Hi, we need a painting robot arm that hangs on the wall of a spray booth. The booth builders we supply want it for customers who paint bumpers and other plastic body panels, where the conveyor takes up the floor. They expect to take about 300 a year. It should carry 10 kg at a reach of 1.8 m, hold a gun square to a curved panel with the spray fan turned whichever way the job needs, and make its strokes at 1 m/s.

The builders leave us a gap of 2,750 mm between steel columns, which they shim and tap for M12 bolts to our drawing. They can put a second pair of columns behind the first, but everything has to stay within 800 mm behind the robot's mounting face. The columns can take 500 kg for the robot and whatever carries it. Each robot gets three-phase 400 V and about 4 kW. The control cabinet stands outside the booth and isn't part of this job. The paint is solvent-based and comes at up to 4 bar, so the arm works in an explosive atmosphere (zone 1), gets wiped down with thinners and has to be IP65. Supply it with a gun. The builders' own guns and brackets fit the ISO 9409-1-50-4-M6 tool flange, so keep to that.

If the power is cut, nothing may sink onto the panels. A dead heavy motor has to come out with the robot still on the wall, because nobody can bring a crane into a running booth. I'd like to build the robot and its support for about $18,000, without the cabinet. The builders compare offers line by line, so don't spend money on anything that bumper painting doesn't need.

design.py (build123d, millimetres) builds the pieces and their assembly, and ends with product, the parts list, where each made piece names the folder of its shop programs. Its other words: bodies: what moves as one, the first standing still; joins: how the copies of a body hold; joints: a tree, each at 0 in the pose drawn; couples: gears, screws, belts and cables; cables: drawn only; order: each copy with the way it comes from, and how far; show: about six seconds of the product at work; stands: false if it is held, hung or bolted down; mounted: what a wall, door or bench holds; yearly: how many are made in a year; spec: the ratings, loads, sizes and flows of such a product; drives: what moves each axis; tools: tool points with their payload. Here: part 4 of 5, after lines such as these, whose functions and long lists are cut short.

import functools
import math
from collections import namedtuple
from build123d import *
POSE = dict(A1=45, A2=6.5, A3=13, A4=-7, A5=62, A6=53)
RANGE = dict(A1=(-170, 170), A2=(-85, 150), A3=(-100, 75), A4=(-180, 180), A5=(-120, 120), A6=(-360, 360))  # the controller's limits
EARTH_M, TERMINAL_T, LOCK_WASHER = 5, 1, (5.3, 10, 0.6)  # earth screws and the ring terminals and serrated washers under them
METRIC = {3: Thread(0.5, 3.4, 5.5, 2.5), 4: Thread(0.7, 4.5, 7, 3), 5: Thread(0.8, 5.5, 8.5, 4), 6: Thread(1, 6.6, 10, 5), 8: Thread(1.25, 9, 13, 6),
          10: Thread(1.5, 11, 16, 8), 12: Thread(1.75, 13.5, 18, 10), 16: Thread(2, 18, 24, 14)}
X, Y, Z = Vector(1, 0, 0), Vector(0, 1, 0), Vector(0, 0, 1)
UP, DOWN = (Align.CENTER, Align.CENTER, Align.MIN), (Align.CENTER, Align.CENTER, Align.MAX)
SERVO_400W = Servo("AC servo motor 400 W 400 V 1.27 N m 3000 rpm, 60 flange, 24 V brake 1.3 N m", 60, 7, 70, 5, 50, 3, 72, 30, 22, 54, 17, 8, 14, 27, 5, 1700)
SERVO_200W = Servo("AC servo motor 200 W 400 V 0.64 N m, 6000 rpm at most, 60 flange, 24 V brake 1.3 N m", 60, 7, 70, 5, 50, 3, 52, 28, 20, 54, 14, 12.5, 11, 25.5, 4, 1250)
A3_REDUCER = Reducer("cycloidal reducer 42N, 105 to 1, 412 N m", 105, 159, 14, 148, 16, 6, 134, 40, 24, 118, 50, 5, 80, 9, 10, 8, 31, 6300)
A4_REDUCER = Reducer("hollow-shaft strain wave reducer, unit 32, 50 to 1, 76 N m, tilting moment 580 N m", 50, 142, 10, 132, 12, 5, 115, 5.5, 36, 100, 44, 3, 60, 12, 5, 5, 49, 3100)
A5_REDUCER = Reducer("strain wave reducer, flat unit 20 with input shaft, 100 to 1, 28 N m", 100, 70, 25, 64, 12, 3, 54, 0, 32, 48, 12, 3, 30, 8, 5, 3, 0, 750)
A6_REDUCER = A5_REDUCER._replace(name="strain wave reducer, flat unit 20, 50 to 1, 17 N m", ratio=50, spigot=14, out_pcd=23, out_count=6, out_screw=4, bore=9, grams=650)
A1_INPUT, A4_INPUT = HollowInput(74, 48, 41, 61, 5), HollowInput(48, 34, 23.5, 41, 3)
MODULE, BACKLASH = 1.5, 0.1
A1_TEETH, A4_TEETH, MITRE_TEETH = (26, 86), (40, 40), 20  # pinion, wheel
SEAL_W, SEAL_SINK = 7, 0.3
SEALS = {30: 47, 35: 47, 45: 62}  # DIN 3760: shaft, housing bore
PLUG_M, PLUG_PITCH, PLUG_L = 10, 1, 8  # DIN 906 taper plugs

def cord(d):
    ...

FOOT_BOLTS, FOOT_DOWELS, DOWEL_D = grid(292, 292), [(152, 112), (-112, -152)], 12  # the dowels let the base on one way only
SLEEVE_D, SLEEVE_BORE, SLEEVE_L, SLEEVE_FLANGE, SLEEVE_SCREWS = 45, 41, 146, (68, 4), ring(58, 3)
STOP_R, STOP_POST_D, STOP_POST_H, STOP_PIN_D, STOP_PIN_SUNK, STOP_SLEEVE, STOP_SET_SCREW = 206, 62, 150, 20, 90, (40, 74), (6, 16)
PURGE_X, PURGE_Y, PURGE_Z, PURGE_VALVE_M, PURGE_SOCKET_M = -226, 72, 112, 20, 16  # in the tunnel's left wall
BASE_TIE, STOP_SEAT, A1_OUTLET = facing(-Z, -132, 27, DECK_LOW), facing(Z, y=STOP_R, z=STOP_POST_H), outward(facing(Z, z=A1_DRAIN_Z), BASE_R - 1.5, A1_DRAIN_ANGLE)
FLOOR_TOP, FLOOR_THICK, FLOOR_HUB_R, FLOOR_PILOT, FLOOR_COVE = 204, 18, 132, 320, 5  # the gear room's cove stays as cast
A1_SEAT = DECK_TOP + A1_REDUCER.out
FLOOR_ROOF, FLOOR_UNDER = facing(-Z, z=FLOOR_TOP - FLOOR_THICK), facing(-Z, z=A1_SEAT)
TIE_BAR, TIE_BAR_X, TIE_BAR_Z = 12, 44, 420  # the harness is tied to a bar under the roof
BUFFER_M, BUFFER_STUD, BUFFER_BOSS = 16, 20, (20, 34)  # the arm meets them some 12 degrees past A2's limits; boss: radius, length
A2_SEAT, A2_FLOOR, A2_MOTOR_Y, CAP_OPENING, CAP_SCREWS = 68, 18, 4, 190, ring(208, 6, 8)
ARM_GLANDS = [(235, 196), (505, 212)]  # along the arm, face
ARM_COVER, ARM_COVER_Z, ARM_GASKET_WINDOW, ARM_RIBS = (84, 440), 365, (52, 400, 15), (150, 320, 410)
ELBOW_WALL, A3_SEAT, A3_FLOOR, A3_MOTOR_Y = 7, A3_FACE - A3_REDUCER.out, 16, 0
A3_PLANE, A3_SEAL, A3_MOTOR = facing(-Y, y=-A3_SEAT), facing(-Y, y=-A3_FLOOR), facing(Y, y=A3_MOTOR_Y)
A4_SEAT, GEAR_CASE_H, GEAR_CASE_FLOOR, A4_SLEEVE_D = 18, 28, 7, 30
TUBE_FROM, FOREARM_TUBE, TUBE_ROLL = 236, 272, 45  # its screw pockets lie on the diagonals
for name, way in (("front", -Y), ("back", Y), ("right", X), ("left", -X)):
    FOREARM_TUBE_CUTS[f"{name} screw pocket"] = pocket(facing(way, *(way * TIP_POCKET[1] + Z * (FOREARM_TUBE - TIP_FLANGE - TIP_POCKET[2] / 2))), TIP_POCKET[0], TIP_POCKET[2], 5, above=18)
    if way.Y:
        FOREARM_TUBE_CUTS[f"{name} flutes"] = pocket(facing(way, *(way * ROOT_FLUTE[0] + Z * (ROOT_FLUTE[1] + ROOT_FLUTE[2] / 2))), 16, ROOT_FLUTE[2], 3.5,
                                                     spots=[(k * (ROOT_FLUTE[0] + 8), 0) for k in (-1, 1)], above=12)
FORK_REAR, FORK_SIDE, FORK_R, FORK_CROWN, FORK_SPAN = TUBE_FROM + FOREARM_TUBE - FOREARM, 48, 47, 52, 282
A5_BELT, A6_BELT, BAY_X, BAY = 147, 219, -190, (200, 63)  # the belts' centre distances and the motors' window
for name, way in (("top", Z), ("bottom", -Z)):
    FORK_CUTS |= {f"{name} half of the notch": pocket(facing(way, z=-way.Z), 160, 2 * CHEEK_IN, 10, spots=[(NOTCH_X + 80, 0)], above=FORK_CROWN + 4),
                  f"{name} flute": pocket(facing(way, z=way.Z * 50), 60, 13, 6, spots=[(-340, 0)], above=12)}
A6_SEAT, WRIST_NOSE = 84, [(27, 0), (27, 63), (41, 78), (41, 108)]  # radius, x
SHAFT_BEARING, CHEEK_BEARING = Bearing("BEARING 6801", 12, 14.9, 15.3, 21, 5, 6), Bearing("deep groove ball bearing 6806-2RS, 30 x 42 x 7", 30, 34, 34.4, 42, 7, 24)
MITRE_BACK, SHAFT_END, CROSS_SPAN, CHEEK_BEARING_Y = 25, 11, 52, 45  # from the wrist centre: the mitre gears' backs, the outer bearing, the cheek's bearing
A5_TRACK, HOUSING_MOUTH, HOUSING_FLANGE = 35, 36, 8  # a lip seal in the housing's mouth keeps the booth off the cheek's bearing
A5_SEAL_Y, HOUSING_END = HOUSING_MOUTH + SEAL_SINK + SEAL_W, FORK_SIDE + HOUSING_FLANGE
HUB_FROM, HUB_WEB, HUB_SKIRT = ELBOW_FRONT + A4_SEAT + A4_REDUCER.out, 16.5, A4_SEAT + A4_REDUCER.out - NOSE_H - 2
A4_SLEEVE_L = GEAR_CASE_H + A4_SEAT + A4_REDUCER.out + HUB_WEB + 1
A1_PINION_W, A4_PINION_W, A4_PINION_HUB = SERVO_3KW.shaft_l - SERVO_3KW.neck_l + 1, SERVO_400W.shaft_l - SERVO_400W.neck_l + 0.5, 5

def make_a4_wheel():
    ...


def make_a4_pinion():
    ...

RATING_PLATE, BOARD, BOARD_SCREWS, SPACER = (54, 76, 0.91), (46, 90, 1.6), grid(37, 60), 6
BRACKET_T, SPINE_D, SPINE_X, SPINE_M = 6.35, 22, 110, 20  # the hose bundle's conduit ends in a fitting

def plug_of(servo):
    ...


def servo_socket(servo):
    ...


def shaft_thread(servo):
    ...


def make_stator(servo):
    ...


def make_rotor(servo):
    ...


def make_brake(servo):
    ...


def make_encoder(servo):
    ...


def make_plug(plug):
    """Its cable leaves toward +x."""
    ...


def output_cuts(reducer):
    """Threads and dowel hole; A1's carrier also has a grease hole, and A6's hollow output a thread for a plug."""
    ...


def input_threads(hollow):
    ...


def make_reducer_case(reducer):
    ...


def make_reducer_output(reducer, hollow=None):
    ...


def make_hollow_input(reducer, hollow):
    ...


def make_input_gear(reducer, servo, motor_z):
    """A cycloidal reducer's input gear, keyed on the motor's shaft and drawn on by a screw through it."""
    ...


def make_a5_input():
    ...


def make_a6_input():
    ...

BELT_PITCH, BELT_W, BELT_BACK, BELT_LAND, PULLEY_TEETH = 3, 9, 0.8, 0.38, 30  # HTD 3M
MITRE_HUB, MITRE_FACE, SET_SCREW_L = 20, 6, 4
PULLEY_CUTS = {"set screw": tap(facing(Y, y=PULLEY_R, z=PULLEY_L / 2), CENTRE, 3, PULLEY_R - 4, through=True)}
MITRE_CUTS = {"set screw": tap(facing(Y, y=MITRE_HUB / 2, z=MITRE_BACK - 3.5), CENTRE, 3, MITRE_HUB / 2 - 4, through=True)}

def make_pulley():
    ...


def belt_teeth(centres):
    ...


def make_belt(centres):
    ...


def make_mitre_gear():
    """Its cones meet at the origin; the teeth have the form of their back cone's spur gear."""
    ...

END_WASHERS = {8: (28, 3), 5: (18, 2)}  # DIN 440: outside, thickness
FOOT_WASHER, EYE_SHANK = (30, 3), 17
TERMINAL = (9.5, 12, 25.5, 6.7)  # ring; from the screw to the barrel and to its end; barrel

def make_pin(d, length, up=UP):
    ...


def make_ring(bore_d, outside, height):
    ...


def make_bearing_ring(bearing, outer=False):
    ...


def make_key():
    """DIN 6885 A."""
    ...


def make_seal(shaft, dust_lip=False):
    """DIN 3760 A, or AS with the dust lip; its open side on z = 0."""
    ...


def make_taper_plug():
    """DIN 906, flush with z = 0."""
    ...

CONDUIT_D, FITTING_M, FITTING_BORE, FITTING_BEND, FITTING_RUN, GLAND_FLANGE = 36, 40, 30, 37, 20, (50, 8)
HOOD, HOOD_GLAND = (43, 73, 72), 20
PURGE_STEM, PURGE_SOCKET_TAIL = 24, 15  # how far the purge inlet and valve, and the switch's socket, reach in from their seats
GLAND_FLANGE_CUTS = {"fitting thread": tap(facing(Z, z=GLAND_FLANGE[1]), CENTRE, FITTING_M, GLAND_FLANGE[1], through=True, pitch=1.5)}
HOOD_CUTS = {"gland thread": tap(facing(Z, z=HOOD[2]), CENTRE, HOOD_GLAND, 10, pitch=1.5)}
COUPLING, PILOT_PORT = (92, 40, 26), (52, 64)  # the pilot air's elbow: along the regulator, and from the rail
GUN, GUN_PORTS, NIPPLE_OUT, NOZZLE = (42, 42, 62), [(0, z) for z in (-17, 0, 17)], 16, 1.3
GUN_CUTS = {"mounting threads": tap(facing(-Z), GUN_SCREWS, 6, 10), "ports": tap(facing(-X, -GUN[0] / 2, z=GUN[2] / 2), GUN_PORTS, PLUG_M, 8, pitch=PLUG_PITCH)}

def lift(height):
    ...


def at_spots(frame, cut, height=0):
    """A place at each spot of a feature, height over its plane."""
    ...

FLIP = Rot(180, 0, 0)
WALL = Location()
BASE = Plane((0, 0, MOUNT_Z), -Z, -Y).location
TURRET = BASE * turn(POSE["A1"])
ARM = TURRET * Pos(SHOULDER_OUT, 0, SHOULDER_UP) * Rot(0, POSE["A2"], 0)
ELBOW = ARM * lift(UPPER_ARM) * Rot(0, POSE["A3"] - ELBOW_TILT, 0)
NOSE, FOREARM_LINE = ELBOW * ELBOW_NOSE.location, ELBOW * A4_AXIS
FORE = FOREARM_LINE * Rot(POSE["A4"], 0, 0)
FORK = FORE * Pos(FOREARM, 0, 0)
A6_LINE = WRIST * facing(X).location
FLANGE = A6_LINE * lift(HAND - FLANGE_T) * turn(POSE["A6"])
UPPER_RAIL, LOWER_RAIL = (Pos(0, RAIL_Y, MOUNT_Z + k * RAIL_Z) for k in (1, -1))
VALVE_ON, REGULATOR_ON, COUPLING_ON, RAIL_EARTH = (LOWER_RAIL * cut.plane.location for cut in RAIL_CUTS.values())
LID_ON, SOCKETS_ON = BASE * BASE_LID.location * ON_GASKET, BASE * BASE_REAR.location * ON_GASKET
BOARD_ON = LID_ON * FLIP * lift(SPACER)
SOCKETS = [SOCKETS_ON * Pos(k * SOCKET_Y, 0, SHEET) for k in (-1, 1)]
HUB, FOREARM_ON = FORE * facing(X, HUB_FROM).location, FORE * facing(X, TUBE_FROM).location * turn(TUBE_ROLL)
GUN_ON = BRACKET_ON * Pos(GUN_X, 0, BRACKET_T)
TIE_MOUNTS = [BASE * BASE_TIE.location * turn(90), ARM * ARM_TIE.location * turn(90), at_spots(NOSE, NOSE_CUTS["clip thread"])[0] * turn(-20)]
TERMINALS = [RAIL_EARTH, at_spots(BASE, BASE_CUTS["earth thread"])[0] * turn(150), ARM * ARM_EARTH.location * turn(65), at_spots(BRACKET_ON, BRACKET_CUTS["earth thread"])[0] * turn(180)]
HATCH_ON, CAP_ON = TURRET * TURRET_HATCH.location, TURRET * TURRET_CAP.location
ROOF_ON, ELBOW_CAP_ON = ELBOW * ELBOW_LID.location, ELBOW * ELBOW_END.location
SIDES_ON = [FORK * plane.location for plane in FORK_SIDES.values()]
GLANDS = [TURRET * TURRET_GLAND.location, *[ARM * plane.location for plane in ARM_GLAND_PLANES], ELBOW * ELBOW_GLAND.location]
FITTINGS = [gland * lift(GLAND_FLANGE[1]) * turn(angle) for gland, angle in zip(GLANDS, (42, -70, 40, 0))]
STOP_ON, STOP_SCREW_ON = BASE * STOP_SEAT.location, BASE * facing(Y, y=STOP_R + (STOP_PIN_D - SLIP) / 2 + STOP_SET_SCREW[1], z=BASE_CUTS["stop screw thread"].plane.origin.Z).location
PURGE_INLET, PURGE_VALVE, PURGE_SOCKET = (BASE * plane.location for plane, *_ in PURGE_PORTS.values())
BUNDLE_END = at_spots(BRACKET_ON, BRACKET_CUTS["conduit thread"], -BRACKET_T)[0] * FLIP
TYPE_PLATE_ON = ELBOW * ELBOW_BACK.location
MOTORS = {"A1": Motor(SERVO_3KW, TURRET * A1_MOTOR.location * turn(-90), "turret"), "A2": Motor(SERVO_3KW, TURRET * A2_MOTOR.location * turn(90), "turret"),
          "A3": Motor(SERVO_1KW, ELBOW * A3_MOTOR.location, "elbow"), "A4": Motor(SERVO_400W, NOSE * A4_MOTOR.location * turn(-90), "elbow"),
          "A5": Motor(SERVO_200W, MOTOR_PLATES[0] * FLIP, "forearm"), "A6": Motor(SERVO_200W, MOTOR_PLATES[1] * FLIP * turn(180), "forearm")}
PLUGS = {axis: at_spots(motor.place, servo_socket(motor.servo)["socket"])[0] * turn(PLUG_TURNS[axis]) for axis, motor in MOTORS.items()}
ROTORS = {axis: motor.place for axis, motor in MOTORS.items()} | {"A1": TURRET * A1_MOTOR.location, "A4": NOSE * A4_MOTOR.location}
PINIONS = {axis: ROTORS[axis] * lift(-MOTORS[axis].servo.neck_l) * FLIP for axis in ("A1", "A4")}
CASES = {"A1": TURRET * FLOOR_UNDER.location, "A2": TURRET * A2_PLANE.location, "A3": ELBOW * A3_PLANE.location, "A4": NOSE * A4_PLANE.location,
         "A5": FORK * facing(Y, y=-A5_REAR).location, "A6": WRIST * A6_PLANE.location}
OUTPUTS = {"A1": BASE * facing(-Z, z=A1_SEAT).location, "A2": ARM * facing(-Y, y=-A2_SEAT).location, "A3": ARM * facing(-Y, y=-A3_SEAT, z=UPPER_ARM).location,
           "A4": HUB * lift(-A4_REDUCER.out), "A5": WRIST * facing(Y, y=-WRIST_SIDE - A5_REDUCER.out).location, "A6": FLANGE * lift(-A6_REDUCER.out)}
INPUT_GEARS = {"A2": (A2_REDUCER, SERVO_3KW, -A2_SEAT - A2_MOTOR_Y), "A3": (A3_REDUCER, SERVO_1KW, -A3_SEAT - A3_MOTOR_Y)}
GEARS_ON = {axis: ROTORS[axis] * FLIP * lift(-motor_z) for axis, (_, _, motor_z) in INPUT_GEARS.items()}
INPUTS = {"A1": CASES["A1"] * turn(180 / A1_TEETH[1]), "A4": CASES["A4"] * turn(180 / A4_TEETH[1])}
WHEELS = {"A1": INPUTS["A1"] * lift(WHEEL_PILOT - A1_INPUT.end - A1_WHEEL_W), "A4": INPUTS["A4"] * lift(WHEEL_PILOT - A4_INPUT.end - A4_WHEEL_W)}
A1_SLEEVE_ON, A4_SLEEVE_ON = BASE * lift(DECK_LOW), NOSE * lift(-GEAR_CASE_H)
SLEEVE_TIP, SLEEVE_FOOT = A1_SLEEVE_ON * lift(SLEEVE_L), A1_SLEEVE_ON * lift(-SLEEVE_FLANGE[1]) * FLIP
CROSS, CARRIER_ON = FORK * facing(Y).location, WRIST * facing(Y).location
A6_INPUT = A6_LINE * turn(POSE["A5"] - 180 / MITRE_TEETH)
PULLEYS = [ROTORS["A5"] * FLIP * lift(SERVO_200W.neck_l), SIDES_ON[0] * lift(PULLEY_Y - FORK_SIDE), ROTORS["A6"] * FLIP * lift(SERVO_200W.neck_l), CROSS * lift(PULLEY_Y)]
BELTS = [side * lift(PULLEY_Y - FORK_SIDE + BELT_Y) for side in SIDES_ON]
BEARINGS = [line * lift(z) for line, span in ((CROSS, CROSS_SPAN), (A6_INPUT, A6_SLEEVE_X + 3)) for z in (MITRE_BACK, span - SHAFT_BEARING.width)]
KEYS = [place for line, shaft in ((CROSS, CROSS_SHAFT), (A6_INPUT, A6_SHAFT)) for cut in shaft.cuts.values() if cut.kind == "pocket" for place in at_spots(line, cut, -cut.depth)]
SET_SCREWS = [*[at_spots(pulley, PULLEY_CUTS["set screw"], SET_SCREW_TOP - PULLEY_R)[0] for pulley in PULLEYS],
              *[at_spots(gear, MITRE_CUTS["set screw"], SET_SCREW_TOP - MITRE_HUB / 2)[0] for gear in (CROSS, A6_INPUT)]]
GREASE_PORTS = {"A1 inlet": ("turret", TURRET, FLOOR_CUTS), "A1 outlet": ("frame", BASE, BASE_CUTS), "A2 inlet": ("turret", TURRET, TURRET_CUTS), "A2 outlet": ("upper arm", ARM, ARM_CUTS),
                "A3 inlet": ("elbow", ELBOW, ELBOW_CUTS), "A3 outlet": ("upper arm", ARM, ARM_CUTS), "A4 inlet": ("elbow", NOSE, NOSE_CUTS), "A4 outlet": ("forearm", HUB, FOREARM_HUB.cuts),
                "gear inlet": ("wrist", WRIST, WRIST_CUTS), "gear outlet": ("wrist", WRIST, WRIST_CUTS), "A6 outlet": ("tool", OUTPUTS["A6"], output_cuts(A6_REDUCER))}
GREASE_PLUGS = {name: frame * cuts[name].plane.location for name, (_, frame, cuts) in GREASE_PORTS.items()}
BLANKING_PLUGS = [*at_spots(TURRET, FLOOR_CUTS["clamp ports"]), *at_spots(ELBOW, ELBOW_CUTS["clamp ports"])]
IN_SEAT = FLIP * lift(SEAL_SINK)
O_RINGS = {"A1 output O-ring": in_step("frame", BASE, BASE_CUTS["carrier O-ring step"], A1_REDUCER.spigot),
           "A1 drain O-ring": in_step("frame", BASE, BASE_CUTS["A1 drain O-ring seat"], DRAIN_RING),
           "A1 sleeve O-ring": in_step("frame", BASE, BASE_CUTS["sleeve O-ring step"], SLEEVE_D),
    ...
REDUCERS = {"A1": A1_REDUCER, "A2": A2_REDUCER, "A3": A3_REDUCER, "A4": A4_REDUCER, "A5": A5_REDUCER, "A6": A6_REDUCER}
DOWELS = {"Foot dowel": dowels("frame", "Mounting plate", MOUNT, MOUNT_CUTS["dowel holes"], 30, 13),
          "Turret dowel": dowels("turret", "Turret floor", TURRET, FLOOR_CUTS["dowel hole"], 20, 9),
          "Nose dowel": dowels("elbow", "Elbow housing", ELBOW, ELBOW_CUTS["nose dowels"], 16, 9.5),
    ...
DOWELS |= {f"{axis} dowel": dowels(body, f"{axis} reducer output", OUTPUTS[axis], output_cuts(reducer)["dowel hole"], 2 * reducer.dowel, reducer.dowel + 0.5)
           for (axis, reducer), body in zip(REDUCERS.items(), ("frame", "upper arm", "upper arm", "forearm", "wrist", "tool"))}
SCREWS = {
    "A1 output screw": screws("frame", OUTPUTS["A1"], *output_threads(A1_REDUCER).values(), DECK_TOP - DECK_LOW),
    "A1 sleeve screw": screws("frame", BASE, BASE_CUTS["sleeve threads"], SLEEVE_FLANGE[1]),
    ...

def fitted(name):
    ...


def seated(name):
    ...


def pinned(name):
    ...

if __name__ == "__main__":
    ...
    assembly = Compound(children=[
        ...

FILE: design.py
        GEARS_ON["A3"] * make_input_gear(*INPUT_GEARS["A3"]),  # A3 reducer input-1
        MOTORS["A4"].place * make_stator(SERVO_400W),  # A4 stator-1
        ROTORS["A4"] * make_rotor(SERVO_400W),  # A4 rotor-1
        MOTORS["A4"].place * make_brake(SERVO_400W),  # A4 brake-1
        MOTORS["A4"].place * make_encoder(SERVO_400W),  # A4 encoder-1
        PLUGS["A4"] * make_plug(plug_of(SERVO_400W)),  # A4 plug-1
        CASES["A4"] * make_reducer_case(A4_REDUCER),  # A4 reducer case-1
        OUTPUTS["A4"] * make_reducer_output(A4_REDUCER, A4_INPUT),  # A4 reducer output-1
        INPUTS["A4"] * make_hollow_input(A4_REDUCER, A4_INPUT),  # A4 reducer input-1
        WHEELS["A4"] * make_a4_wheel(),  # A4 wheel-1
        PINIONS["A4"] * make_a4_pinion(),  # A4 pinion-1
        PINIONS["A4"] * lift(A4_PINION_W) * make_ring(METRIC[5].clear, *END_WASHERS[5]),  # A4 pinion washer-1
        MOTORS["A5"].place * make_stator(SERVO_200W),  # A5 stator-1
        ROTORS["A5"] * make_rotor(SERVO_200W),  # A5 rotor-1
        MOTORS["A5"].place * make_brake(SERVO_200W),  # A5 brake-1
        MOTORS["A5"].place * make_encoder(SERVO_200W),  # A5 encoder-1
        PLUGS["A5"] * make_plug(plug_of(SERVO_200W)),  # A5 plug-1
        CASES["A5"] * make_reducer_case(A5_REDUCER),  # A5 reducer case-1
        OUTPUTS["A5"] * make_reducer_output(A5_REDUCER),  # A5 reducer output-1
        CASES["A5"] * make_a5_input(),  # A5 reducer input-1
        MOTORS["A6"].place * make_stator(SERVO_200W),  # A6 stator-1
        ROTORS["A6"] * make_rotor(SERVO_200W),  # A6 rotor-1
        MOTORS["A6"].place * make_brake(SERVO_200W),  # A6 brake-1
        MOTORS["A6"].place * make_encoder(SERVO_200W),  # A6 encoder-1
        PLUGS["A6"] * make_plug(plug_of(SERVO_200W)),  # A6 plug-1
        CASES["A6"] * make_reducer_case(A6_REDUCER),  # A6 reducer case-1
        OUTPUTS["A6"] * make_reducer_output(A6_REDUCER),  # A6 reducer output-1
        A6_INPUT * lift(A6_SEAT) * make_a6_input(),  # A6 reducer input-1
        *[place * make_pulley() for place in PULLEYS],  # Pulley
        BELTS[0] * make_belt(A5_BELT),  # A5 belt-1
        BELTS[1] * make_belt(A6_BELT),  # A6 belt-1
        *[place * make_mitre_gear() for place in (CROSS, A6_INPUT)],  # Mitre gear
        *[place * make_key() for place in KEYS],  # Key
        *[place * make_pin(3, SET_SCREW_L, DOWN) for place in SET_SCREWS],  # Set screw
        *[place * make_ring(SHAFT_BEARING.bore, SHAFT_BEARING.inner, SHAFT_BEARING.width) for place in BEARINGS],  # Shaft bearing inner ring
        *[place * make_ring(SHAFT_BEARING.outer, SHAFT_BEARING.od, SHAFT_BEARING.width) for place in BEARINGS],  # Shaft bearing outer ring
        CROSS * lift(CHEEK_BEARING_Y) * make_bearing_ring(CHEEK_BEARING),  # Cheek bearing inner ring-1
        CROSS * lift(CHEEK_BEARING_Y) * make_bearing_ring(CHEEK_BEARING, outer=True),  # Cheek bearing outer ring-1
        TURRET * FLOOR_ROOF.location * IN_SEAT * make_seal(SLEEVE_D),  # Sleeve seal-1
        HUB * lift(HUB_WEB - SEAL_W) * make_seal(A4_SLEEVE_D),  # A4 seal-1
        ELBOW * A3_SEAL.location * IN_SEAT * make_seal(A3_REDUCER.bore - 1),  # A3 seal-1
        CROSS * lift(A5_SEAL_Y) * FLIP * make_seal(A5_TRACK, dust_lip=True),  # A5 seal-1
        *[place * make_taper_plug() for place in GREASE_PLUGS.values()],  # Grease plug
        *[place * make_taper_plug() for place in BLANKING_PLUGS],  # Blanking plug
        seated("A1 output O-ring"),  # A1 output O-ring-1
        seated("A1 drain O-ring"),  # A1 drain O-ring-1
        seated("A1 sleeve O-ring"),  # A1 sleeve O-ring-1
        seated("A1 case O-ring"),  # A1 case O-ring-1
        seated("A1 motor O-ring"),  # A1 motor O-ring-1
        seated("A2 case O-ring"),  # A2 case O-ring-1
        seated("A2 motor O-ring"),  # A2 motor O-ring-1
        seated("A2 output O-ring"),  # A2 output O-ring-1
        seated("A3 output O-ring"),  # A3 output O-ring-1
        seated("A3 case O-ring"),  # A3 case O-ring-1
        seated("A4 case O-ring"),  # A4 case O-ring-1
        seated("A4 sleeve O-ring"),  # A4 sleeve O-ring-1
        *pinned("Foot dowel"),  # Foot dowel
        *pinned("Turret dowel"),  # Turret dowel
        *pinned("Nose dowel"),  # Nose dowel
        *pinned("Gear case dowel"),  # Gear case dowel
        *pinned("Tool dowel"),  # Tool dowel
        *pinned("Tube dowel"),  # Tube dowel
        *pinned("Fork dowel"),  # Fork dowel
        *pinned("A1 dowel"),  # A1 dowel
        *pinned("A2 dowel"),  # A2 dowel
        *pinned("A3 dowel"),  # A3 dowel
        *pinned("A4 dowel"),  # A4 dowel
        *pinned("A5 dowel"),  # A5 dowel
        *pinned("A6 dowel"),  # A6 dowel
        *fitted("A1 output screw"),  # A1 output screw
        *fitted("A1 sleeve screw"),  # A1 sleeve screw
        *fitted("Lid screw"),  # Lid screw
        *fitted("Board screw"),  # Board screw
        *fitted("Socket plate screw"),  # Socket plate screw
        *fitted("Socket screw"),  # Socket screw
        *fitted("Valve screw"),  # Valve screw
        *fitted("Regulator screw"),  # Regulator screw
        *fitted("Coupling screw"),  # Coupling screw
        *fitted("Frame earth screw"),  # Frame earth screw
        *fitted("Base earth screw"),  # Base earth screw
        *fitted("Base tie screw"),  # Base tie screw
        *fitted("A1 case screw"),  # A1 case screw
        *fitted("A1 motor screw"),  # A1 motor screw
        *fitted("A1 wheel screw"),  # A1 wheel screw
        *fitted("A1 pinion screw"),  # A1 pinion screw
        *fitted("Turret screw"),  # Turret screw
        *fitted("Turret cover screw"),  # Turret cover screw
        *fitted("Shoulder cap screw"),  # Shoulder cap screw
        *fitted("Turret gland screw"),  # Turret gland screw
        *fitted("A2 case screw"),  # A2 case screw
        *fitted("A2 motor screw"),  # A2 motor screw
        *fitted("A2 gear screw"),  # A2 gear screw
        *fitted("A2 output screw"),  # A2 output screw
        *fitted("A3 output screw"),  # A3 output screw
        *fitted("A2 disc screw"),  # A2 disc screw
        *fitted("A3 disc screw"),  # A3 disc screw
        *fitted("Arm cover screw"),  # Arm cover screw
        *fitted("Arm earth screw"),  # Arm earth screw
        *fitted("Arm tie screw"),  # Arm tie screw
        *fitted("Lower gland screw"),  # Lower gland screw
        *fitted("Upper gland screw"),  # Upper gland screw
        *fitted("A3 case screw"),  # A3 case screw
        *fitted("A3 motor screw"),  # A3 motor screw
        *fitted("A3 gear screw"),  # A3 gear screw
        *fitted("Elbow gland screw"),  # Elbow gland screw
        *fitted("Elbow buffer screw"),  # Elbow buffer screw
        *fitted("Elbow cap screw"),  # Elbow cap screw
        *fitted("Elbow cover screw"),  # Elbow cover screw
        *fitted("Elbow cover side screw"),  # Elbow cover side screw
        *fitted("Nose screw"),  # Nose screw
        *fitted("Clip screw"),  # Clip screw
        *fitted("A4 case screw"),  # A4 case screw
        *fitted("Gear case screw"),  # Gear case screw
        *fitted("A4 motor screw"),  # A4 motor screw
        *fitted("A4 sleeve screw"),  # A4 sleeve screw
        *fitted("A4 wheel screw"),  # A4 wheel screw
        *fitted("A4 pinion screw"),  # A4 pinion screw
        *fitted("A4 output screw"),  # A4 output screw
        *fitted("Tube screw"),  # Tube screw
        *fitted("Fork screw"),  # Fork screw
        *fitted("A5 motor screw"),  # A5 motor screw
        *fitted("A6 motor screw"),  # A6 motor screw
        *fitted("A5 plate screw"),  # A5 plate screw
        *fitted("A6 plate screw"),  # A6 plate screw
        *fitted("A5 case screw"),  # A5 case screw
        *fitted("Bearing housing screw"),  # Bearing housing screw
        *fitted("Right cover screw"),  # Right cover screw
        *fitted("Left cover screw"),  # Left cover screw
        *fitted("A5 output screw"),  # A5 output screw
        *fitted("Carrier screw"),  # Carrier screw
        *fitted("A6 sleeve screw"),  # A6 sleeve screw
        *fitted("A6 case screw"),  # A6 case screw
        *fitted("A6 input screw"),  # A6 input screw
        *fitted("A6 output screw"),  # A6 output screw
        *fitted("Bracket screw"),  # Bracket screw
        *fitted("Gun screw"),  # Gun screw
        *fitted("Gun earth screw"),  # Gun earth screw
    ])


# ------------------------------------------------------------------ the product
def point(frame, *xyz):
    return [round(v, 3) for v in (frame * Pos(*xyz or (0, 0, 0))).position]


def way(frame, direction=Z):
    return [round(v, 6) for v in ((frame * Pos(Vector(direction).normalized())).position - frame.position)]


def copies(name, *numbers):
    count = len(SCREWS[name].places) if name in SCREWS else len(DOWELS[name][2]) if name in DOWELS else 1
    return [f"{name}-{k}" for k in numbers or range(1, count + 1)]


def named(*names):
    """Copies by name; a name without a number stands for its only copy or its whole set."""
    return [copy for name in names for copy in ([name] if name[0] == "@" or name.rpartition("-")[2].isdigit() else copies(name))]


def listed(cuts):
    """The tapped holes of a bought part."""
    return [{"male": False, "d": cut.size, "pitch": cut.pitch, "from": point(place), "to": point(place, 0, 0, -cut.depth)} for cut in cuts.values() if cut.kind == "tap" for place in at_spots(WALL, cut)]


def stud(d, pitch, length):
    return [{"male": True, "d": d, "pitch": pitch, "from": [0, 0, 0], "to": [0, 0, -length]}]


def bought(name, grams, finish="steel", material="steel", threads=None):
    return {"bought": name, "material": material, "finish": finish, "grams": round(grams, 1)} | ({"threads": threads} if threads else {})


ORANGE, IVORY, BLACK, GREY = "#de5a22 paint", "#d6d2bc paint", "black paint", "grey paint"
IRON, DUCTILE, A356, ALUMINIUM, STEEL, ALLOY, STAINLESS = "cast iron", "ductile iron", "aluminium A356", "aluminium 6061-T6", "mild steel S235", "alloy steel 42CrMo4", "stainless steel 304"
FKM = "rubber FKM"  # thinners swell nitrile
MADE = {
    (STEEL, IVORY): ["Upper rail", "Lower rail", "Post", "Tie", "Mounting plate", "End plate", "Rail flange"],
    (IRON, ORANGE): ["Base", "Turret floor"],
    (DUCTILE, ORANGE): ["Turret", "Upper arm"],
    (A356, ORANGE): ["Turret cover", "Shoulder cap", "Elbow housing", "Elbow cover", "Elbow cap", "Nose", "Forearm tube", "Fork", "Side cover", "Wrist body"],
    (ALUMINIUM, ORANGE): ["Forearm hub"],
    (STEEL, ORANGE): ["Arm cover"],
    (STEEL, BLACK): ["Lid", "Socket plate"],
    (STEEL, "zinc steel"): ["Motor plate", "Gun bracket"],
    (STAINLESS, "stainless steel"): ["Hub disc", "Rating plate", "Type plate"],
    (ALUMINIUM, "aluminium"): ["A4 gear case", "A4 sleeve", "A6 sleeve", "Bearing housing"],
    ("case-hardening steel 16MnCr5", "steel"): ["A1 wheel", "A1 pinion", "A4 wheel", "A4 pinion"],
    (ALLOY, "steel"): ["A1 sleeve", "Cross shaft", "A6 shaft", "Bevel carrier", "Tool flange"],
    (ALLOY, "zinc steel"): ["Stop pin"],
    ("foam", "black rubber"): ["Foot gasket"],  # closed-cell polyethylene
    (FKM, "black rubber"): ["Lid gasket", "Socket gasket", "Arm gasket", "Turret gasket", "Shoulder gasket", "Elbow gasket", "Elbow cap gasket", "Side gasket"],
    ("FR4", "green plastic"): ["Battery board"],
}

HOLLOW_INPUTS = {"A1": A1_INPUT, "A4": A4_INPUT}
CONNECTOR, VALVE_NAME = "heavy-duty connector size 10B, 9 power contacts 630 V 25 A, 24 signal contacts and earth, with its gasket, hood and lock", "solenoid valve 3/2 G1/8, 24 V 2 W, with its Ex mb coil"
pieces = {name: {"folder": name.lower().replace(" ", "_"), "material": material, "finish": finish} for (material, finish), names in MADE.items() for name in names}
PAINTED_OVER = ("cover screw", "side screw", "cap screw", "buffer screw", "Nose screw", "A4 case screw", "Fork screw")
pieces |= {name: {"bought": f"ISO4762 M{row.size}x{row.length}", "finish": ORANGE if name.endswith(PAINTED_OVER) else "zinc steel"} for name, row in SCREWS.items()}
pieces |= {name: {"bought": f"ISO2338 {d}x{length}"} for name, (d, length, *_) in DOWELS.items()}
pieces |= {name: {"bought": f"ORING {d}x{cord(d)}", "material": FKM} for name, (d, _, _) in O_RINGS.items()}
for axis, (servo, _, _) in MOTORS.items():
    motor, reducer, plug = f"{servo.name}, with oil seal, absolute encoder and thermal protector", REDUCERS[axis], plug_of(servo)
    pieces |= {f"{axis} stator": bought(motor, 0.55 * servo.grams, BLACK),
               f"{axis} rotor": bought(motor, 0.27 * servo.grams, threads=listed(shaft_thread(servo))),
               f"{axis} brake": bought(motor, 0.14 * servo.grams, BLACK, threads=listed(servo_socket(servo))),
               f"{axis} encoder": bought(motor, 0.04 * servo.grams, "red plastic", "PA6"),
               f"{axis} plug": bought(plug.name, plug.grams, "nickel", "brass", stud(plug.thread, 1, 6)),
               f"{axis} reducer case": bought(reducer.name, 0.42 * reducer.grams, "blackened steel"),
               f"{axis} reducer output": bought(reducer.name, 0.53 * reducer.grams, threads=listed(output_cuts(reducer))),
               f"{axis} reducer input": bought(reducer.name, 0.05 * reducer.grams, threads=axis in HOLLOW_INPUTS and listed(input_threads(HOLLOW_INPUTS[axis])))}
pieces |= {
    "Wall bolt": {"bought": "ISO4017 M12x30"}, "Foot bolt": {"bought": "ISO4017 M16x45"}, "Foot washer": {"bought": "ISO7089 M16"}, "Set screw": {"bought": f"ISO4026 M3x{SET_SCREW_L}"},
    "Shaft bearing inner ring": {"bought": SHAFT_BEARING.name}, "Shaft bearing outer ring": {"bought": SHAFT_BEARING.name},
    "Cheek bearing inner ring": bought(CHEEK_BEARING.name, 0.4 * CHEEK_BEARING.grams), "Cheek bearing outer ring": bought(CHEEK_BEARING.name, 0.6 * CHEEK_BEARING.grams),
    "A1 pinion washer": bought("washer DIN 440 M8", 13), "A4 pinion washer": bought("washer DIN 440 M5", 3.6), "Key": bought("parallel key DIN 6885 A 4x4x10", 1.2),
    "Board spacer": bought(f"aluminium spacer 3.2 x 6 x {SPACER}", 0.4, "aluminium", "aluminium"),
    **{name: bought(f"shaft seal DIN 3760 A {shaft}x{SEALS[shaft]}x{SEAL_W} FKM", shaft / 2, "black rubber", FKM)
       for name, shaft in (("Sleeve seal", SLEEVE_D), ("A3 seal", A3_REDUCER.bore - 1), ("A4 seal", A4_SLEEVE_D))},
    "A5 seal": bought(f"shaft seal DIN 3760 AS {A5_TRACK}x{SEALS[A5_TRACK]}x{SEAL_W} FKM", 12, "black rubber", FKM),
    **dict.fromkeys(("Grease plug", "Deck plug", "Blanking plug"), bought("taper screw plug DIN 906 M10x1", 3.9, "zinc steel", threads=stud(PLUG_M, PLUG_PITCH, PLUG_L))),
    "Earth terminal": bought(f"crimp ring terminal M{EARTH_M}, 4-6 mm2", 2, "tin", "copper"), "Earth washer": bought(f"serrated lock washer DIN 6798 A M{EARTH_M}", 0.3, "zinc steel"),
    "Eye bolt": bought("eye bolt DIN 580 M10", 110, "zinc steel", threads=stud(10, 1.5, EYE_SHANK)),
    # A rubber moulder makes the buffers to order; their polyurethane skin is drawn in one with the core
    "Rear buffer": bought("stop buffer 46 x 40 x 62, polyurethane on a steel core with M16 stud", 650, "black rubber", threads=stud(BUFFER_M, 2, BUFFER_STUD)),
    "Front buffer": bought("stop buffer 24 x 26 x 70, polyurethane on a steel core with M16 stud", 260, "black rubber", threads=stud(BUFFER_M, 2, BUFFER_STUD)),
    "Elbow buffer": bought("curved stop buffer 21 x 16.5, polyurethane 55 Shore D on both ends of a steel core with two holes", 85, ORANGE),
    "Stop sleeve": bought("polyurethane buffer tube 20 x 40 x 74, 90 Shore A", 84, "black rubber", "TPU"), "Stop set screw": {"bought": "ISO4026 M{}x{}".format(*STOP_SET_SCREW)},
    "Sleeve bush": bought("insulating end bush for 1 1/2 inch conduit, with a rounded lip", 4, "black plastic", "PA6"),
    "Tapered bush": bought("insulating end bush for 1 1/2 inch conduit, its rounded lip tapered outside to order", 3.5, "black plastic", "PA6"),
    "Purge inlet": bought("push-in bulkhead fitting M10x1 for 6 mm tube, with a captive FKM ring", 24, "brass", "brass", stud(PLUG_M, PLUG_PITCH, PURGE_STEM)),
    "Purge valve": bought("Ex p outlet valve M20x1.5, opens at 10 mbar, with a captive FKM ring, spark arrester and Ex i pressure and flow switch", 150, "aluminium", "aluminium", stud(PURGE_VALVE_M, 1.5, PURGE_STEM)),
    "Purge socket": bought("circular connector M12 A, 4 pins, front mount M16x1.5, 250 V, 4 A, with a captive FKM ring", 21, "nickel", "brass", stud(PURGE_SOCKET_M, 1.5, PURGE_SOCKET_TAIL)),
    "Pulley": bought(f"timing pulley HTD 3M, {PULLEY_TEETH} teeth, 9 wide, bore 11 with keyway", 20, "aluminium", "aluminium", listed(PULLEY_CUTS)),
    "A5 belt": bought(f"timing belt HTD {BELT_PITCH * belt_teeth(A5_BELT)}-3M-9", 9, "black rubber", "rubber CR"),
    "A6 belt": bought(f"timing belt HTD {BELT_PITCH * belt_teeth(A6_BELT)}-3M-9", 12, "black rubber", "rubber CR"),
    "Mitre gear": bought(f"hardened and ground mitre gear, module {MODULE}, {MITRE_TEETH} teeth, bore 11 with keyway", 33, threads=listed(MITRE_CUTS)),
    **{name: bought(f"{CONNECTOR}, coding {code}", grams, GREY, "aluminium", name.endswith("hood") and listed(HOOD_CUTS))
       for name, code, grams in (("Socket", "A", 170), ("Plug hood", "A", 230), ("Wrist socket", "B", 170), ("Wrist plug hood", "B", 230))},
    "Hood gland": bought("brass cable gland M20x1.5", 45, "nickel", "brass", stud(HOOD_GLAND, 1.5, PLUG_L)),
    "Gland flange": bought("conduit flange 50 x 50, M40x1.5, with its gasket", 16, "black plastic", "PA6", listed(GLAND_FLANGE_CUTS)),
    "Conduit elbow": bought("swivelling conduit elbow fitting 90 degrees, 36 mm, M40x1.5", 52, "black plastic", "PA6", stud(FITTING_M, 1.5, GLAND_FLANGE[1] - 0.5)),
    "Conduit union": bought("straight conduit fitting, 36 mm, M40x1.5", 31, "black plastic", "PA6", stud(FITTING_M, 1.5, GLAND_FLANGE[1] - 0.5)),
    "Bundle fitting": bought("swivelling straight conduit fitting, 22 mm, M20x1.5", 12, "black plastic", "PA6", stud(SPINE_M, 1.5, BRACKET_T)),
    "Tie mount": bought("screw-on cable tie mount", 6, "black plastic", "PA6"),
    "Valve": bought(VALVE_NAME, 80, "aluminium", "aluminium"), "Valve coil": bought(VALVE_NAME, 60, "black plastic", "PA6"),
    "Paint regulator": bought("stainless air-piloted paint pressure regulator, 0.5 to 4 bar", 800, "stainless steel", "stainless steel"),
    "Supply coupling": bought("multi-coupling block for paint, three air lines, 24 V and earth", 230, "aluminium", "aluminium"),
    "Spray gun": bought(f"automatic air spray gun, {NOZZLE} mm nozzle, opened by pilot air and shut by its spring", 480, "aluminium", "aluminium", listed(GUN_CUTS)),
    "Hose nipple": bought("push-in hose fitting M10x1 for 8 mm hose", 14, "brass", "brass", stud(PLUG_M, PLUG_PITCH, 7)),
}


def stator_parts(*axes):
    return [f"{axis} {part}" for axis in axes for part in ("stator", "brake", "encoder", "plug")]


BODIES = {
    "frame": ["Upper rail", "Lower rail", "Mounting plate", "Base", "A1 reducer output"],
    "turret": ["Turret floor", "Turret", "Turret gasket", "Turret cover", "Shoulder gasket", "Shoulder cap", *copies("Eye bolt", 1, 2), "Rear buffer", "Front buffer", *stator_parts("A1", "A2"),
               "A1 reducer case", "A2 reducer case", "Sleeve seal", *copies("Blanking plug", 1, 2), "Gland flange-1", "Conduit elbow-1"],
    "upper arm": ["Upper arm", "Arm gasket", "Arm cover", "Tie mount-2", "Earth terminal-3", "Earth washer-3", *copies("Hub disc", 1, 2), "A2 reducer output", "A3 reducer output", *copies("Gland flange", 2, 3), *copies("Conduit elbow", 2, 3)],
    "elbow": ["Elbow housing", "Elbow gasket", "Elbow cover", "Elbow cap gasket", "Elbow cap", "Type plate", *copies("Elbow buffer", 1, 2), "Nose", "Tie mount-3", "A4 gear case", "A4 sleeve", *stator_parts("A3", "A4"), "A3 reducer case",
              "A4 reducer case", "A3 seal", *copies("Blanking plug", 3, 4), "Gland flange-4", "Conduit union"],
    "forearm": ["Forearm hub", "A4 seal", "Forearm tube", "Fork", *copies("Side gasket", 1, 2), *copies("Side cover", 1, 2), *copies("Motor plate", 1, 2), *stator_parts("A5", "A6"), "A4 reducer output",
                "A5 reducer case", "Bearing housing", "Cheek bearing outer ring", "A5 seal", "A5 belt", "A6 belt"],
    "wrist": ["Wrist body", "Bevel carrier", "A6 sleeve", "A5 reducer output", "A6 reducer case", "Cheek bearing inner ring", *copies("Shaft bearing outer ring", 1, 2, 3, 4)],
    "tool": ["Tool flange", "A6 reducer output", "Gun bracket", "Bundle fitting", "Earth terminal-4", "Earth washer-4", "Spray gun", *copies("Hose nipple", 1, 2, 3)],
    "A1 input": ["A1 reducer input", "A1 wheel"], "A1 rotor": ["A1 rotor", "A1 pinion", "A1 pinion washer"],
    "A2 rotor": ["A2 rotor", "A2 reducer input"], "A3 rotor": ["A3 rotor", "A3 reducer input"],
    "A4 input": ["A4 reducer input", "A4 wheel"], "A4 rotor": ["A4 rotor", "A4 pinion", "A4 pinion washer"],
    "A5 input": ["A5 reducer input", "Pulley-2", "Set screw-2"], "A5 rotor": ["A5 rotor", "Pulley-1", "Set screw-1"],
    "A6 input": ["A6 reducer input", "A6 shaft", "Mitre gear-2", "Set screw-6", *copies("Key", 3, 4), *copies("Shaft bearing inner ring", 3, 4)],
    "cross shaft": ["Cross shaft", "Mitre gear-1", "Pulley-4", *copies("Set screw", 4, 5), *copies("Key", 1, 2), *copies("Shaft bearing inner ring", 1, 2)],
    "A6 rotor": ["A6 rotor", "Pulley-3", "Set screw-3"],
}
bodies = {body: named(*names, *[name for name, row in SCREWS.items() if row.body == body], *[name for name, row in (DOWELS | O_RINGS).items() if row[-1] == body]) for body, names in BODIES.items()}
for number, (body, _, _) in enumerate(GREASE_PORTS.values(), 1):
    bodies[body] += copies("Grease plug", number)

WELDS = [(rail, other) for rail in ("Upper rail", "Lower rail") for other in ("Post-1", "Post-2", "End plate-1", "End plate-2", "Mounting plate")]
WELDS += [("Upper rail", "Tie"), *[("Upper rail-2", other) for other in ("Tie", "Rail flange-1", "Rail flange-2")]]
# Seals, bushes and m6 dowels are drawn at the size of their H7 bores; the oversize that they are sold with makes the press
PRESSED = [("Sleeve seal", "Turret floor"), ("A3 seal", "Elbow housing"), ("A4 seal", "Forearm hub"), ("A5 seal", "Bearing housing"),
           ("Sleeve bush", "A1 sleeve"), ("Tapered bush", "A1 sleeve"), ("Cheek bearing inner ring", "Bevel carrier"),
           *[(f"Shaft bearing inner ring-{k}", "Cross shaft" if k < 3 else "A6 shaft") for k in (1, 2, 3, 4)],
           *[(dowel, seat) for name, (*_, seat, _) in DOWELS.items() for dowel in copies(name)]]
joins = [[*named(*pair), how] for how, pairs in (("weld", WELDS), ("press", PRESSED), ("glue", [("Rating plate", "Lid"), ("Type plate", "Elbow housing")])) for pair in pairs]


def hinge(name, on, moves, frame, axis=Z):
    return {"name": name, "type": "hinge", "on": on, "moves": moves, "at": point(frame), "axis": way(frame, axis)} | ({"range": [end - POSE[name] for end in RANGE[name]]} if name in RANGE else {})


def geared(follows, drive, ratio, follower, driver):
    return {"follows": follows, "drive": drive, "ratio": ratio, "between": named(follower, driver)}


joints = [hinge("A1", "frame", "turret", BASE * lift(A1_SEAT)), hinge("A2", "turret", "upper arm", ARM * Pos(0, -A2_SEAT, 0), Y), hinge("A3", "upper arm", "elbow", ELBOW * Pos(0, -A3_SEAT, 0), Y),
          hinge("A4", "elbow", "forearm", CASES["A4"]), hinge("A5", "forearm", "wrist", FORK, Y), hinge("A6", "wrist", "tool", CASES["A6"]),
          *[hinge(f"{axis} rotor", motor.body, f"{axis} rotor", motor.place) for axis, motor in MOTORS.items()],
          *[hinge(f"{axis} input", body, f"{axis} input", CASES[axis]) for axis, body in (("A1", "turret"), ("A4", "elbow"), ("A5", "forearm"), ("A6", "wrist"))],
          hinge("cross shaft", "wrist", "cross shaft", BEARINGS[0])]
couples = [geared(f"{axis} {'rotor' if axis in INPUT_GEARS else 'input'}", axis, -reducer.ratio, f"{axis} reducer input", f"{axis} reducer output") | {"unit": True} for axis, reducer in REDUCERS.items()]
couples += [geared("A1 rotor", "A1 input", A1_TEETH[1] / A1_TEETH[0], "A1 pinion", "A1 wheel"), geared("A4 rotor", "A4 input", A4_TEETH[1] / A4_TEETH[0], "A4 pinion", "A4 wheel"),
            geared("cross shaft", "A6 input", -1, "Mitre gear-1", "Mitre gear-2"),
            {"follows": "A5 rotor", "drive": "A5 input", "between": ["Pulley-1", "Pulley-2"], "belt": "A5 belt-1"},
            {"follows": "A6 rotor", "drive": "cross shaft", "between": ["Pulley-3", "Pulley-4"], "belt": "A6 belt-1"}]
# The lesser of the reducer's rating and of the motor's torque (threefold at the peak) through gearing of 80% (cycloidal) or 70% (strain wave).
RATINGS = {"A1": (910, 2450, 145), "A2": (920, 2450, 145), "A3": (265, 800, 170), "A4": (44, 133, 360), "A5": (28, 57, 360), "A6": (17, 39, 600)}  # rated and peak N m, degrees a second
drives = [{"joint": axis, "by": named(f"{axis} stator", f"{axis} rotor"), "rated": rated, "peak": peak, "speed": speed, "brake": True} | ({"with": "A5"} if axis == "A6" else {})
          for axis, (rated, peak, speed) in RATINGS.items()]


# ------------------------------------------------------------------ order of assembly
def put(frame, travel, *names, side=Z):
    return {"put": named(*names), "from": way(frame, side), "travel": travel}


def group(name, first, *later):
    return {"group": name, "steps": [{"put": named(*first)}, *later]}


def fasten(*names):
    """Each set of screws along its own axis."""
    return [put(SCREWS[name].places[0], SCREWS[name].length + 3, name) for name in names]


def pin(name):
    _, length, places, *_ = DOWELS[name]
    return put(places[0], length, name)


def seat(*names):
    return [put(O_RINGS[name][1], 20, name) for name in names]


def earth(k, screw):
    return [put(TERMINALS[k - 1], 20, f"Earth terminal-{k}"), put(TERMINALS[k - 1], 20, f"Earth washer-{k}"), *fasten(screw)]


def tie_mount(k, screw):
    return [put(TIE_MOUNTS[k - 1], 70, f"Tie mount-{k}"), *fasten(screw)]


def motor_unit(axis):
    return [f"{axis} {part}" for part in ("stator", "rotor", "brake", "encoder")]


def reducer_unit(axis):
    return [f"{axis} reducer {part}" for part in ("case", "output", "input")]


def bearing_unit(k):
    return [f"Shaft bearing inner ring-{k}", f"Shaft bearing outer ring-{k}"]


def put_round(moves, *names):
    """A way in round a corner, as (frame, direction, length) from its place outward."""
    return {"put": named(*names), "path": [[round(length * v, 3) for v in way(frame, side)] for frame, side, length in moves]}


def plug_in(axis):
    return put_round([(PLUGS[axis], Z, 7), (MOTORS[axis].place, Z, 150)], f"{axis} plug")


def grease_plugs(*ports):
    return [put(GREASE_PLUGS[port], 40, f"Grease plug-{list(GREASE_PLUGS).index(port) + 1}") for port in ports]


def fasten_sideways(name, frame, *sides):
    """Screws that are laid into their pockets from the side first."""
    row = SCREWS[name]
    nearest = [max(sides, key=lambda side: Vector(side).dot((frame.inverse() * place).position)) for place in row.places]
    return [put_round([(row.places[0], Z, row.length + 1), (frame, side, 60)], *copies(name, *[k for k, near in enumerate(nearest, 1) if near is side])) for side in sides]


def set_screw(k):
    return put(SET_SCREWS[k - 1], 8, f"Set screw-{k}")


def cover(place, gasket, lid, *sets, travel=140):
    return [put(place, travel, gasket), put(place, travel, lid), *fasten(*sets)]


def gland(k, sets, fitting):
    return [put(GLANDS[k], 40, f"Gland flange-{k + 1}"), *fasten(sets), put(GLANDS[k], 40, fitting)]


def bevel_steps(line, k, sleeve):
    """A bearing is pressed on the shaft by its inner ring, the sleeve slides over it, the other bearing is pressed on likewise; then keys and mitre gear."""
    return [put(line, 80, *bearing_unit(2 * k), side=-Z), put(line, 80, sleeve, side=-Z), put(line, 30, *bearing_unit(2 * k - 1), side=-Z),
            put(line, 30, *copies("Key", 2 * k - 1, 2 * k), side=X), put(line, 30, f"Mitre gear-{k}", side=-Z), set_screw(4 + k)]


def wrist_motor(axis, k):
    place = MOTORS[axis].place
    return group(f"{axis} motor", motor_unit(axis), put(place, 40, f"Motor plate-{k}", side=-Z), *fasten(f"{axis} motor screw"), put(place, 40, f"Pulley-{2 * k - 1}", side=-Z), set_screw(2 * k - 1), plug_in(axis))


order = [
    group("base", ["Base"], put(BASE, 130, *copies("Deck plug", 1, 2, 3, 4)), *seat("A1 output O-ring", "A1 drain O-ring"), *grease_plugs("A1 outlet"), put(PURGE_INLET, 30, "Purge inlet", "Purge valve", "Purge socket")),
    group("A1 sleeve", ["A1 sleeve"], put(SLEEVE_TIP, 20, "Tapered bush"), put(SLEEVE_FOOT, 20, "Sleeve bush")),
    group("upper arm", ["Upper arm"], *seat("A2 output O-ring", "A3 output O-ring"), *earth(3, "Arm earth screw"), *tie_mount(2, "Arm tie screw"), *grease_plugs("A2 outlet", "A3 outlet")),
    group("A1 reducer", reducer_unit("A1"), put(CASES["A1"], 30, "A1 wheel", side=-Z), *fasten("A1 wheel screw"), pin("A1 dowel")),
    group("lid", ["Lid"], put(BOARD_ON, 20, *copies("Board spacer", 1, 2, 3, 4)), put(BOARD_ON, 20, "Battery board"), *fasten("Board screw"), put(LID_ON, 20, "Rating plate")),
    group("socket plate", ["Socket plate"], put(SOCKETS_ON, 40, "Socket", "Plug hood"), put(SOCKETS_ON, 40, "Wrist socket", "Wrist plug hood"), *fasten("Socket screw"),
          put(SOCKETS_ON, 20, *copies("Hood gland", 1, 2))),
    group("A4 reducer", reducer_unit("A4"), put(NOSE, 30, "A4 wheel", side=-Z), *fasten("A4 wheel screw"), pin("A4 dowel")),
    group("A4 drive", ["A4 gear case"], put(NOSE, 40, *motor_unit("A4"), side=-Z), *fasten("A4 motor screw"), put(NOSE, 40, "A4 pinion"), put(NOSE, 20, "A4 pinion washer"), *fasten("A4 pinion screw")),
    group("nose", ["Nose"], *seat("A4 case O-ring"), put(NOSE, 80, "@A4 reducer"), *fasten("A4 case screw"), pin("Gear case dowel"), put(NOSE, 50, "@A4 drive", side=-Z), *fasten("Gear case screw"),
          *seat("A4 sleeve O-ring"), put(NOSE, 110, "A4 sleeve", side=-Z), *fasten("A4 sleeve screw"), *tie_mount(3, "Clip screw"), *grease_plugs("A4 inlet")),
    group("elbow", ["Elbow housing"], put(CASES["A3"], 100, "A3 seal"), *seat("A3 case O-ring"), put(CASES["A3"], 100, *reducer_unit("A3")), *fasten("A3 case screw"), pin("A3 dowel"),
          put(CASES["A3"], 30, *copies("Elbow buffer", 1, 2)), *fasten("Elbow buffer screw"),
          put(ELBOW_CAP_ON, 160, *copies("Blanking plug", 3, 4)), put(ELBOW_CAP_ON, 190, *motor_unit("A3")), *fasten("A3 motor screw", "A3 gear screw"), plug_in("A3"),
          pin("Nose dowel"), put(NOSE, 190, "@nose"), *fasten("Nose screw"), plug_in("A4"), *gland(3, "Elbow gland screw", "Conduit union"), *grease_plugs("A3 inlet"), put(TYPE_PLATE_ON, 20, "Type plate")),
    group("forearm", ["Forearm hub"], put(HUB, 50, "A4 seal"), *grease_plugs("A4 outlet"), pin("Tube dowel"), put(HUB, 30, "Forearm tube"), *fasten("Tube screw")),
    group("cross shaft", ["Cross shaft"], *bevel_steps(CROSS, 1, "Bevel carrier")),
    group("A6 shaft", ["A6 shaft"], *bevel_steps(A6_INPUT, 2, "A6 sleeve")),
    wrist_motor("A5", 1), wrist_motor("A6", 2), group("A5 reducer", reducer_unit("A5"), pin("A5 dowel")),
    # The housing goes on with its bearing and seal in it; a stepped tube presses on the inner ring and the flange together
    group("cheek bearing", ["Bearing housing"], put(CROSS, 30, "Cheek bearing inner ring", "Cheek bearing outer ring", side=-Z), put(CROSS, 30, "A5 seal", side=-Z)),
    # Each belt is slipped over its pulleys with the motor slid forward, then tensioned
    group("wrist", ["Fork"], pin("Fork dowel"), put(FORK, 140, "Wrist body", side=X), put(SIDES_ON[0], 50, "@A5 reducer"), *fasten("A5 case screw", "A5 output screw"),
          put(A6_LINE, 100, "@A6 shaft"), *fasten("A6 sleeve screw"), put(CROSS, 60, "@cross shaft"), *fasten("Carrier screw"),
          put(CROSS, 50, "@cheek bearing"), *fasten("Bearing housing screw"),
          put(A6_LINE, 40, *reducer_unit("A6")), *fasten("A6 case screw", "A6 input screw"), *grease_plugs("gear inlet", "gear outlet", "A6 outlet"),
          pin("A6 dowel"), put(A6_LINE, 20, "Tool flange"), *fasten("A6 output screw"), pin("Tool dowel"),
          *[step for k, axis in enumerate(("A5", "A6")) for step in (put(SIDES_ON[k], 30, f"Pulley-{2 * k + 2}"), set_screw(2 * k + 2), put(SIDES_ON[k], 120, f"@{axis} motor"),
                                                                      {"put": named(f"{axis} belt"), "in_place": "wound"}, *fasten(f"{axis} plate screw"))]),
    group("robot", ["Turret floor"], put(TURRET, 90, "Sleeve seal", side=-Z), *seat("A1 motor O-ring", "A1 case O-ring"),
          put(TURRET, 60, *motor_unit("A1")), *fasten("A1 motor screw"), plug_in("A1"),
          put(TURRET, 80, "A1 pinion", side=-Z), put(TURRET, 60, "A1 pinion washer", side=-Z), *fasten("A1 pinion screw"), put(TURRET, 90, "@A1 reducer", side=-Z), *fasten("A1 case screw"),
          put(TURRET, 30, *copies("Blanking plug", 1, 2)), pin("Turret dowel"), put(TURRET, 220, "Turret"), *fasten("Turret screw"), put(TURRET, 40, *copies("Eye bolt", 1, 2)),
          put(BASE, 150, "@base", side=-Z), *fasten("A1 output screw"), *seat("A1 sleeve O-ring"), put(BASE, 220, "@A1 sleeve", side=-Z), *fasten("A1 sleeve screw"),
          *earth(2, "Base earth screw"), *tie_mount(1, "Base tie screw"), *grease_plugs("A1 inlet", "A2 inlet"),
          put(BASE, 60, "Stop sleeve", side=Y), put_round([(BASE, Z, 170), (BASE, (-1, 1, 0), 200)], "Stop pin"), put(STOP_SCREW_ON, 25, "Stop set screw"),
          *cover(SOCKETS_ON, "Socket gasket", "@socket plate", "Socket plate screw"), *cover(LID_ON, "Lid gasket", "@lid", "Lid screw", travel=40),
          *seat("A2 case O-ring", "A2 motor O-ring"), put(CASES["A2"], 110, *reducer_unit("A2")), *fasten("A2 case screw"), pin("A2 dowel"),
          put(CAP_ON, 190, *motor_unit("A2")), *fasten("A2 motor screw", "A2 gear screw"), plug_in("A2"), put(CASES["A2"], 110, "Rear buffer", "Front buffer"),
          put(CASES["A2"], 110, "@upper arm"), *fasten("A2 output screw"), put(ELBOW_CAP_ON, 40, "@elbow"), *fasten("A3 output screw"),
          put(FOREARM_ON, 50, "@forearm"), *fasten("A4 output screw"), put(FOREARM_ON, 30, "@wrist"), *fasten_sideways("Fork screw", FOREARM_ON, X, Y, -X, -Y),
          *gland(0, "Turret gland screw", "Conduit elbow-1"), *gland(1, "Lower gland screw", "Conduit elbow-2"), *gland(2, "Upper gland screw", "Conduit elbow-3"),
          *cover(ELBOW_CAP_ON, "Arm gasket", "Arm cover", "Arm cover screw", travel=12), put(CASES["A2"], 110, *copies("Hub disc", 1, 2)), *fasten("A2 disc screw", "A3 disc screw"),
          *cover(HATCH_ON, "Turret gasket", "Turret cover", "Turret cover screw"), *cover(CAP_ON, "Shoulder gasket", "Shoulder cap", "Shoulder cap screw"),
          *cover(ELBOW_CAP_ON, "Elbow cap gasket", "Elbow cap", "Elbow cap screw"), *cover(ROOF_ON, "Elbow gasket", "Elbow cover", "Elbow cover screw", "Elbow cover side screw"),
          *cover(SIDES_ON[0], "Side gasket-1", "Side cover-1", "Right cover screw"), *cover(SIDES_ON[1], "Side gasket-2", "Side cover-2", "Left cover screw")),
    group("gun", ["Gun bracket"], put(GUN_ON, 30, "Spray gun"), *fasten("Gun screw"), put(GUN_ON, 30, *copies("Hose nipple", 1, 2, 3), side=-X), *earth(4, "Gun earth screw"),
          put(BUNDLE_END, 30, "Bundle fitting")),
    {"put": named("Lower rail")}, put(WALL, 100, *copies("Post", 1, 2)), put(WALL, 100, "Upper rail"), put(WALL, 100, "End plate-1", side=-X), put(WALL, 100, "End plate-2", side=X),
    put(BASE, 100, "Mounting plate"), put(WALL, 50, *copies("Wall bolt", *range(1, 7)), side=X), put(WALL, 50, *copies("Wall bolt", *range(11, 17)), side=-X),
    put(WALL, 100, "Tie", side=Y), put(WALL, 100, "Upper rail-2", side=Y), put(WALL, 100, "Rail flange-1", side=-X), put(WALL, 100, "Rail flange-2", side=X),
    *[put_round([(WALL, side, 50), (WALL, Z, 200)], *copies("Wall bolt", *range(first, first + 4))) for side, first in ((X, 7), (-X, 17))], pin("Foot dowel"),
    put(BASE, 40, "Foot gasket"), put(BASE, 200, "@robot"),
    *[put_round([(BASE, Z, 50), (BASE, (x, y, 0), 200)], f"{name}-{k}") for name in ("Foot washer", "Foot bolt") for k, (x, y) in enumerate(FOOT_BOLTS, 1)],
    put(BASE, 80, "Valve", "Valve coil"), put(BASE, 80, "Paint regulator"), put(COUPLING_ON, 40, "Supply coupling"), *fasten("Valve screw", "Regulator screw", "Coupling screw"),
    *earth(1, "Frame earth screw"), put(FLANGE, 40, "@gun"), *fasten("Bracket screw"),
]


# ------------------------------------------------------------------ cables and hoses
def station(body, frame, at=(0, 0, 0), heading=Z):
    return body, Vector(point(frame, *at)), Vector(way(frame, heading))


def beside(route, shift):
    """The stations of a cable that keeps its place in the bundle along a shared route."""
    side, last, through = route[0][2].cross(Vector(0, -1, 0.1)).normalized(), None, []
    for body, at, heading in route:
        if last:
            side -= (last + heading) * (side.dot(heading) / (1 + last.dot(heading)))
        last = heading
        through.append((body, at + side * shift[0] + heading.cross(side) * shift[1], heading))
    return through


def cable(d, finish, *stations):
    return {"d": d, "finish": finish, "through": [[body, [round(v, 2) for v in at], [round(v, 4) for v in heading]] for body, at, heading in stations]}


def cable_tie(first, radius, other, other_radius):
    """A loop round the bundle at the station first and round what lies at the point other."""
    body, at, heading = first
    along = (other - at).normalized()
    across = heading.cross(along).normalized()
    wrap = math.acos((radius - other_radius) / (other - at).length)
    turns = [(at, radius, angle) for angle in (wrap, math.pi, -wrap)] + [(other, other_radius, k * wrap / 2) for k in range(-2, 3)]
    loop = [(centre + (along * math.cos(angle) + across * math.sin(angle)) * r, across * math.cos(angle) - along * math.sin(angle)) for centre, r, angle in turns]
    return cable(1.5, "white plastic", *[(body, *corner) for corner in loop + loop[:1]])


def plugged(axis):
    plug = plug_of(MOTORS[axis].servo)
    return station(MOTORS[axis].body, PLUGS[axis], (plug.thread, 0, plug.outlet), -X)


def crimped(body, k):
    return station(body, TERMINALS[k - 1], (TERMINAL[2], 0, TERMINAL[3] / 2), -X)


def from_socket(k, x, y):
    return station("frame", SOCKETS[k], (x, y, -16), -Z)


def into_socket(k, x, y):
    body, at, heading = from_socket(k, x, y)
    return body, at, -heading


def from_coupling(port):
    return station("frame", COUPLING_ON, (port, -COUPLING[1] / 2, COUPLING[2] / 2 + 2), -Y)


def over_rail(port, x, z):
    """From a port of the supply coupling up to the middle of the lower rail's top."""
    return from_coupling(port), station("frame", LOWER_RAIL, (x, 0, z), (0.3, -1, 0))


def in_harness(x, y, route):
    """The stations of a line that runs on beyond the turret. In the base it makes room for the A1 and A2 cables; beyond the elbow's gland the bundle closes up."""
    return beside(route, (x, y + 5.3))[:len(BASE_WAY)] + beside(route, (x, y))[len(BASE_WAY):len(ARM_WAY)] + beside(route, (x - 4.5, y))[len(ARM_WAY):]


MOUTH, HARNESS_R, HARNESS_BEND, NECK_TIE_X = (FITTING_BEND + 5, 0, FITTING_BEND), 19, 41, 556

# The harness is tied at the back of the base and under the turret's roof. The 0.55 m between takes A1's 170 degrees: 310 a metre, on torsion cable for 360
BASE_WAY = [station("frame", BASE, (-196, 0, HARNESS_R + HARNESS_BEND), -Z), *[station("frame", BASE, (x, 0, HARNESS_R), X) for x in (HARNESS_BEND - 196, BASE_TIE.origin.X, -HARNESS_BEND)],
            station("frame", BASE, (0, 0, HARNESS_R + HARNESS_BEND)), station("frame", BASE, (0, 0, FLOOR_TOP)), station("turret", TURRET, (TIE_BAR_X - TIE_BAR / 2 - HARNESS_R, 0, TIE_BAR_Z + 28))]
TURRET_WAY = [station("turret", TURRET, (22, 40, 488), (0.2, 1, 0)), station("turret", TURRET, (30, 79, 448), -Z), station("turret", TURRET, (52, 74, 342), (0.2, -0.1, -1)),
              station("turret", GLANDS[0], (0, 0, -198)), station("turret", FITTINGS[0])]
SHOULDER_LOOP = [station("turret", FITTINGS[0], MOUTH, X), station("upper arm", FITTINGS[1], MOUTH, -X)]
ELBOW_LOOP = [station("upper arm", FITTINGS[2], MOUTH, X), station("upper arm", ARM, (93, -294, 706), (0.2, -0.1, 1)), station("upper arm", ARM, (129, -202, 816), (0, 1, 0.1)),
              station("elbow", FITTINGS[3], (0, 0, FITTING_RUN + 1), -Z)]
LOWER_ARM_WAY = [*BASE_WAY, *TURRET_WAY, *SHOULDER_LOOP, station("upper arm", FITTINGS[1], heading=-Z), station("upper arm", GLANDS[1], (0, 0, -23), -Z),
                 station("upper arm", ARM, (0, -134, ARM_GLANDS[0][0] + 39)), station("upper arm", ARM, (0, -137, ARM_RIBS[1]))]
ARM_WAY = [*LOWER_ARM_WAY, station("upper arm", ARM, (0, -150, ARM_GLANDS[1][0] - 45)), station("upper arm", GLANDS[2], (0, 0, -17)), station("upper arm", FITTINGS[2]), *ELBOW_LOOP,
           station("elbow", GLANDS[3], (0, 0, -4), -Z)]
FOREARM_WAY = [*ARM_WAY, station("elbow", FOREARM_LINE, (60, -46, -9), (-1, 0, 0.3)), station("elbow", FOREARM_LINE, (-9, -56, -8), (-1, 0.1, 0)), station("elbow", FOREARM_LINE, (-41, -2, 2), (0.5, 1, -0.1)),
               station("elbow", FOREARM_LINE, (1, 22, 0), (1, 0.1, -0.1)), station("elbow", A4_SLEEVE_ON, (0, 0, -7)), station("elbow", A4_SLEEVE_ON, (0, 0, A4_SLEEVE_L)),
               station("forearm", FORE, (TUBE_FROM + 40, 0, 0), X), station("forearm", FORK, (FORK_REAR, 0, 0), X)]
# The hose bundle slides in its ties. A loop of 0.85 m behind the lower rail feeds A1's whole travel, which takes 0.6 m, and one under the wrist a turn of A6 either way
SLACK_LOOP = [station("frame", LOWER_RAIL, (-423, 155, 105), (0, 1, 0.1)), station("frame", LOWER_RAIL, (-405, 330, 120), (0.2, 1, 0.1)), station("frame", LOWER_RAIL, (-322, 398, 128), X),
              station("frame", LOWER_RAIL, (-252, 315, 118), (-0.15, -1, -0.15)), station("frame", LOWER_RAIL, (-318, 0, 80), (-0.15, -1, -0.1))]
WRIST_LOOP = [station("forearm", FORE, (891, 56, 66), (1, 0, -0.3)), station("forearm", FORE, (999, 118, -47), (0.1, 0.2, -1)), station("forearm", FORE, (917, 163, -166), (-1, 0, 0)),
              station("forearm", FORE, (854, 117, -71), (0.6, -0.4, 1)), station("forearm", FORE, (941, 91, -18), (1, -0.4, 0.4))]
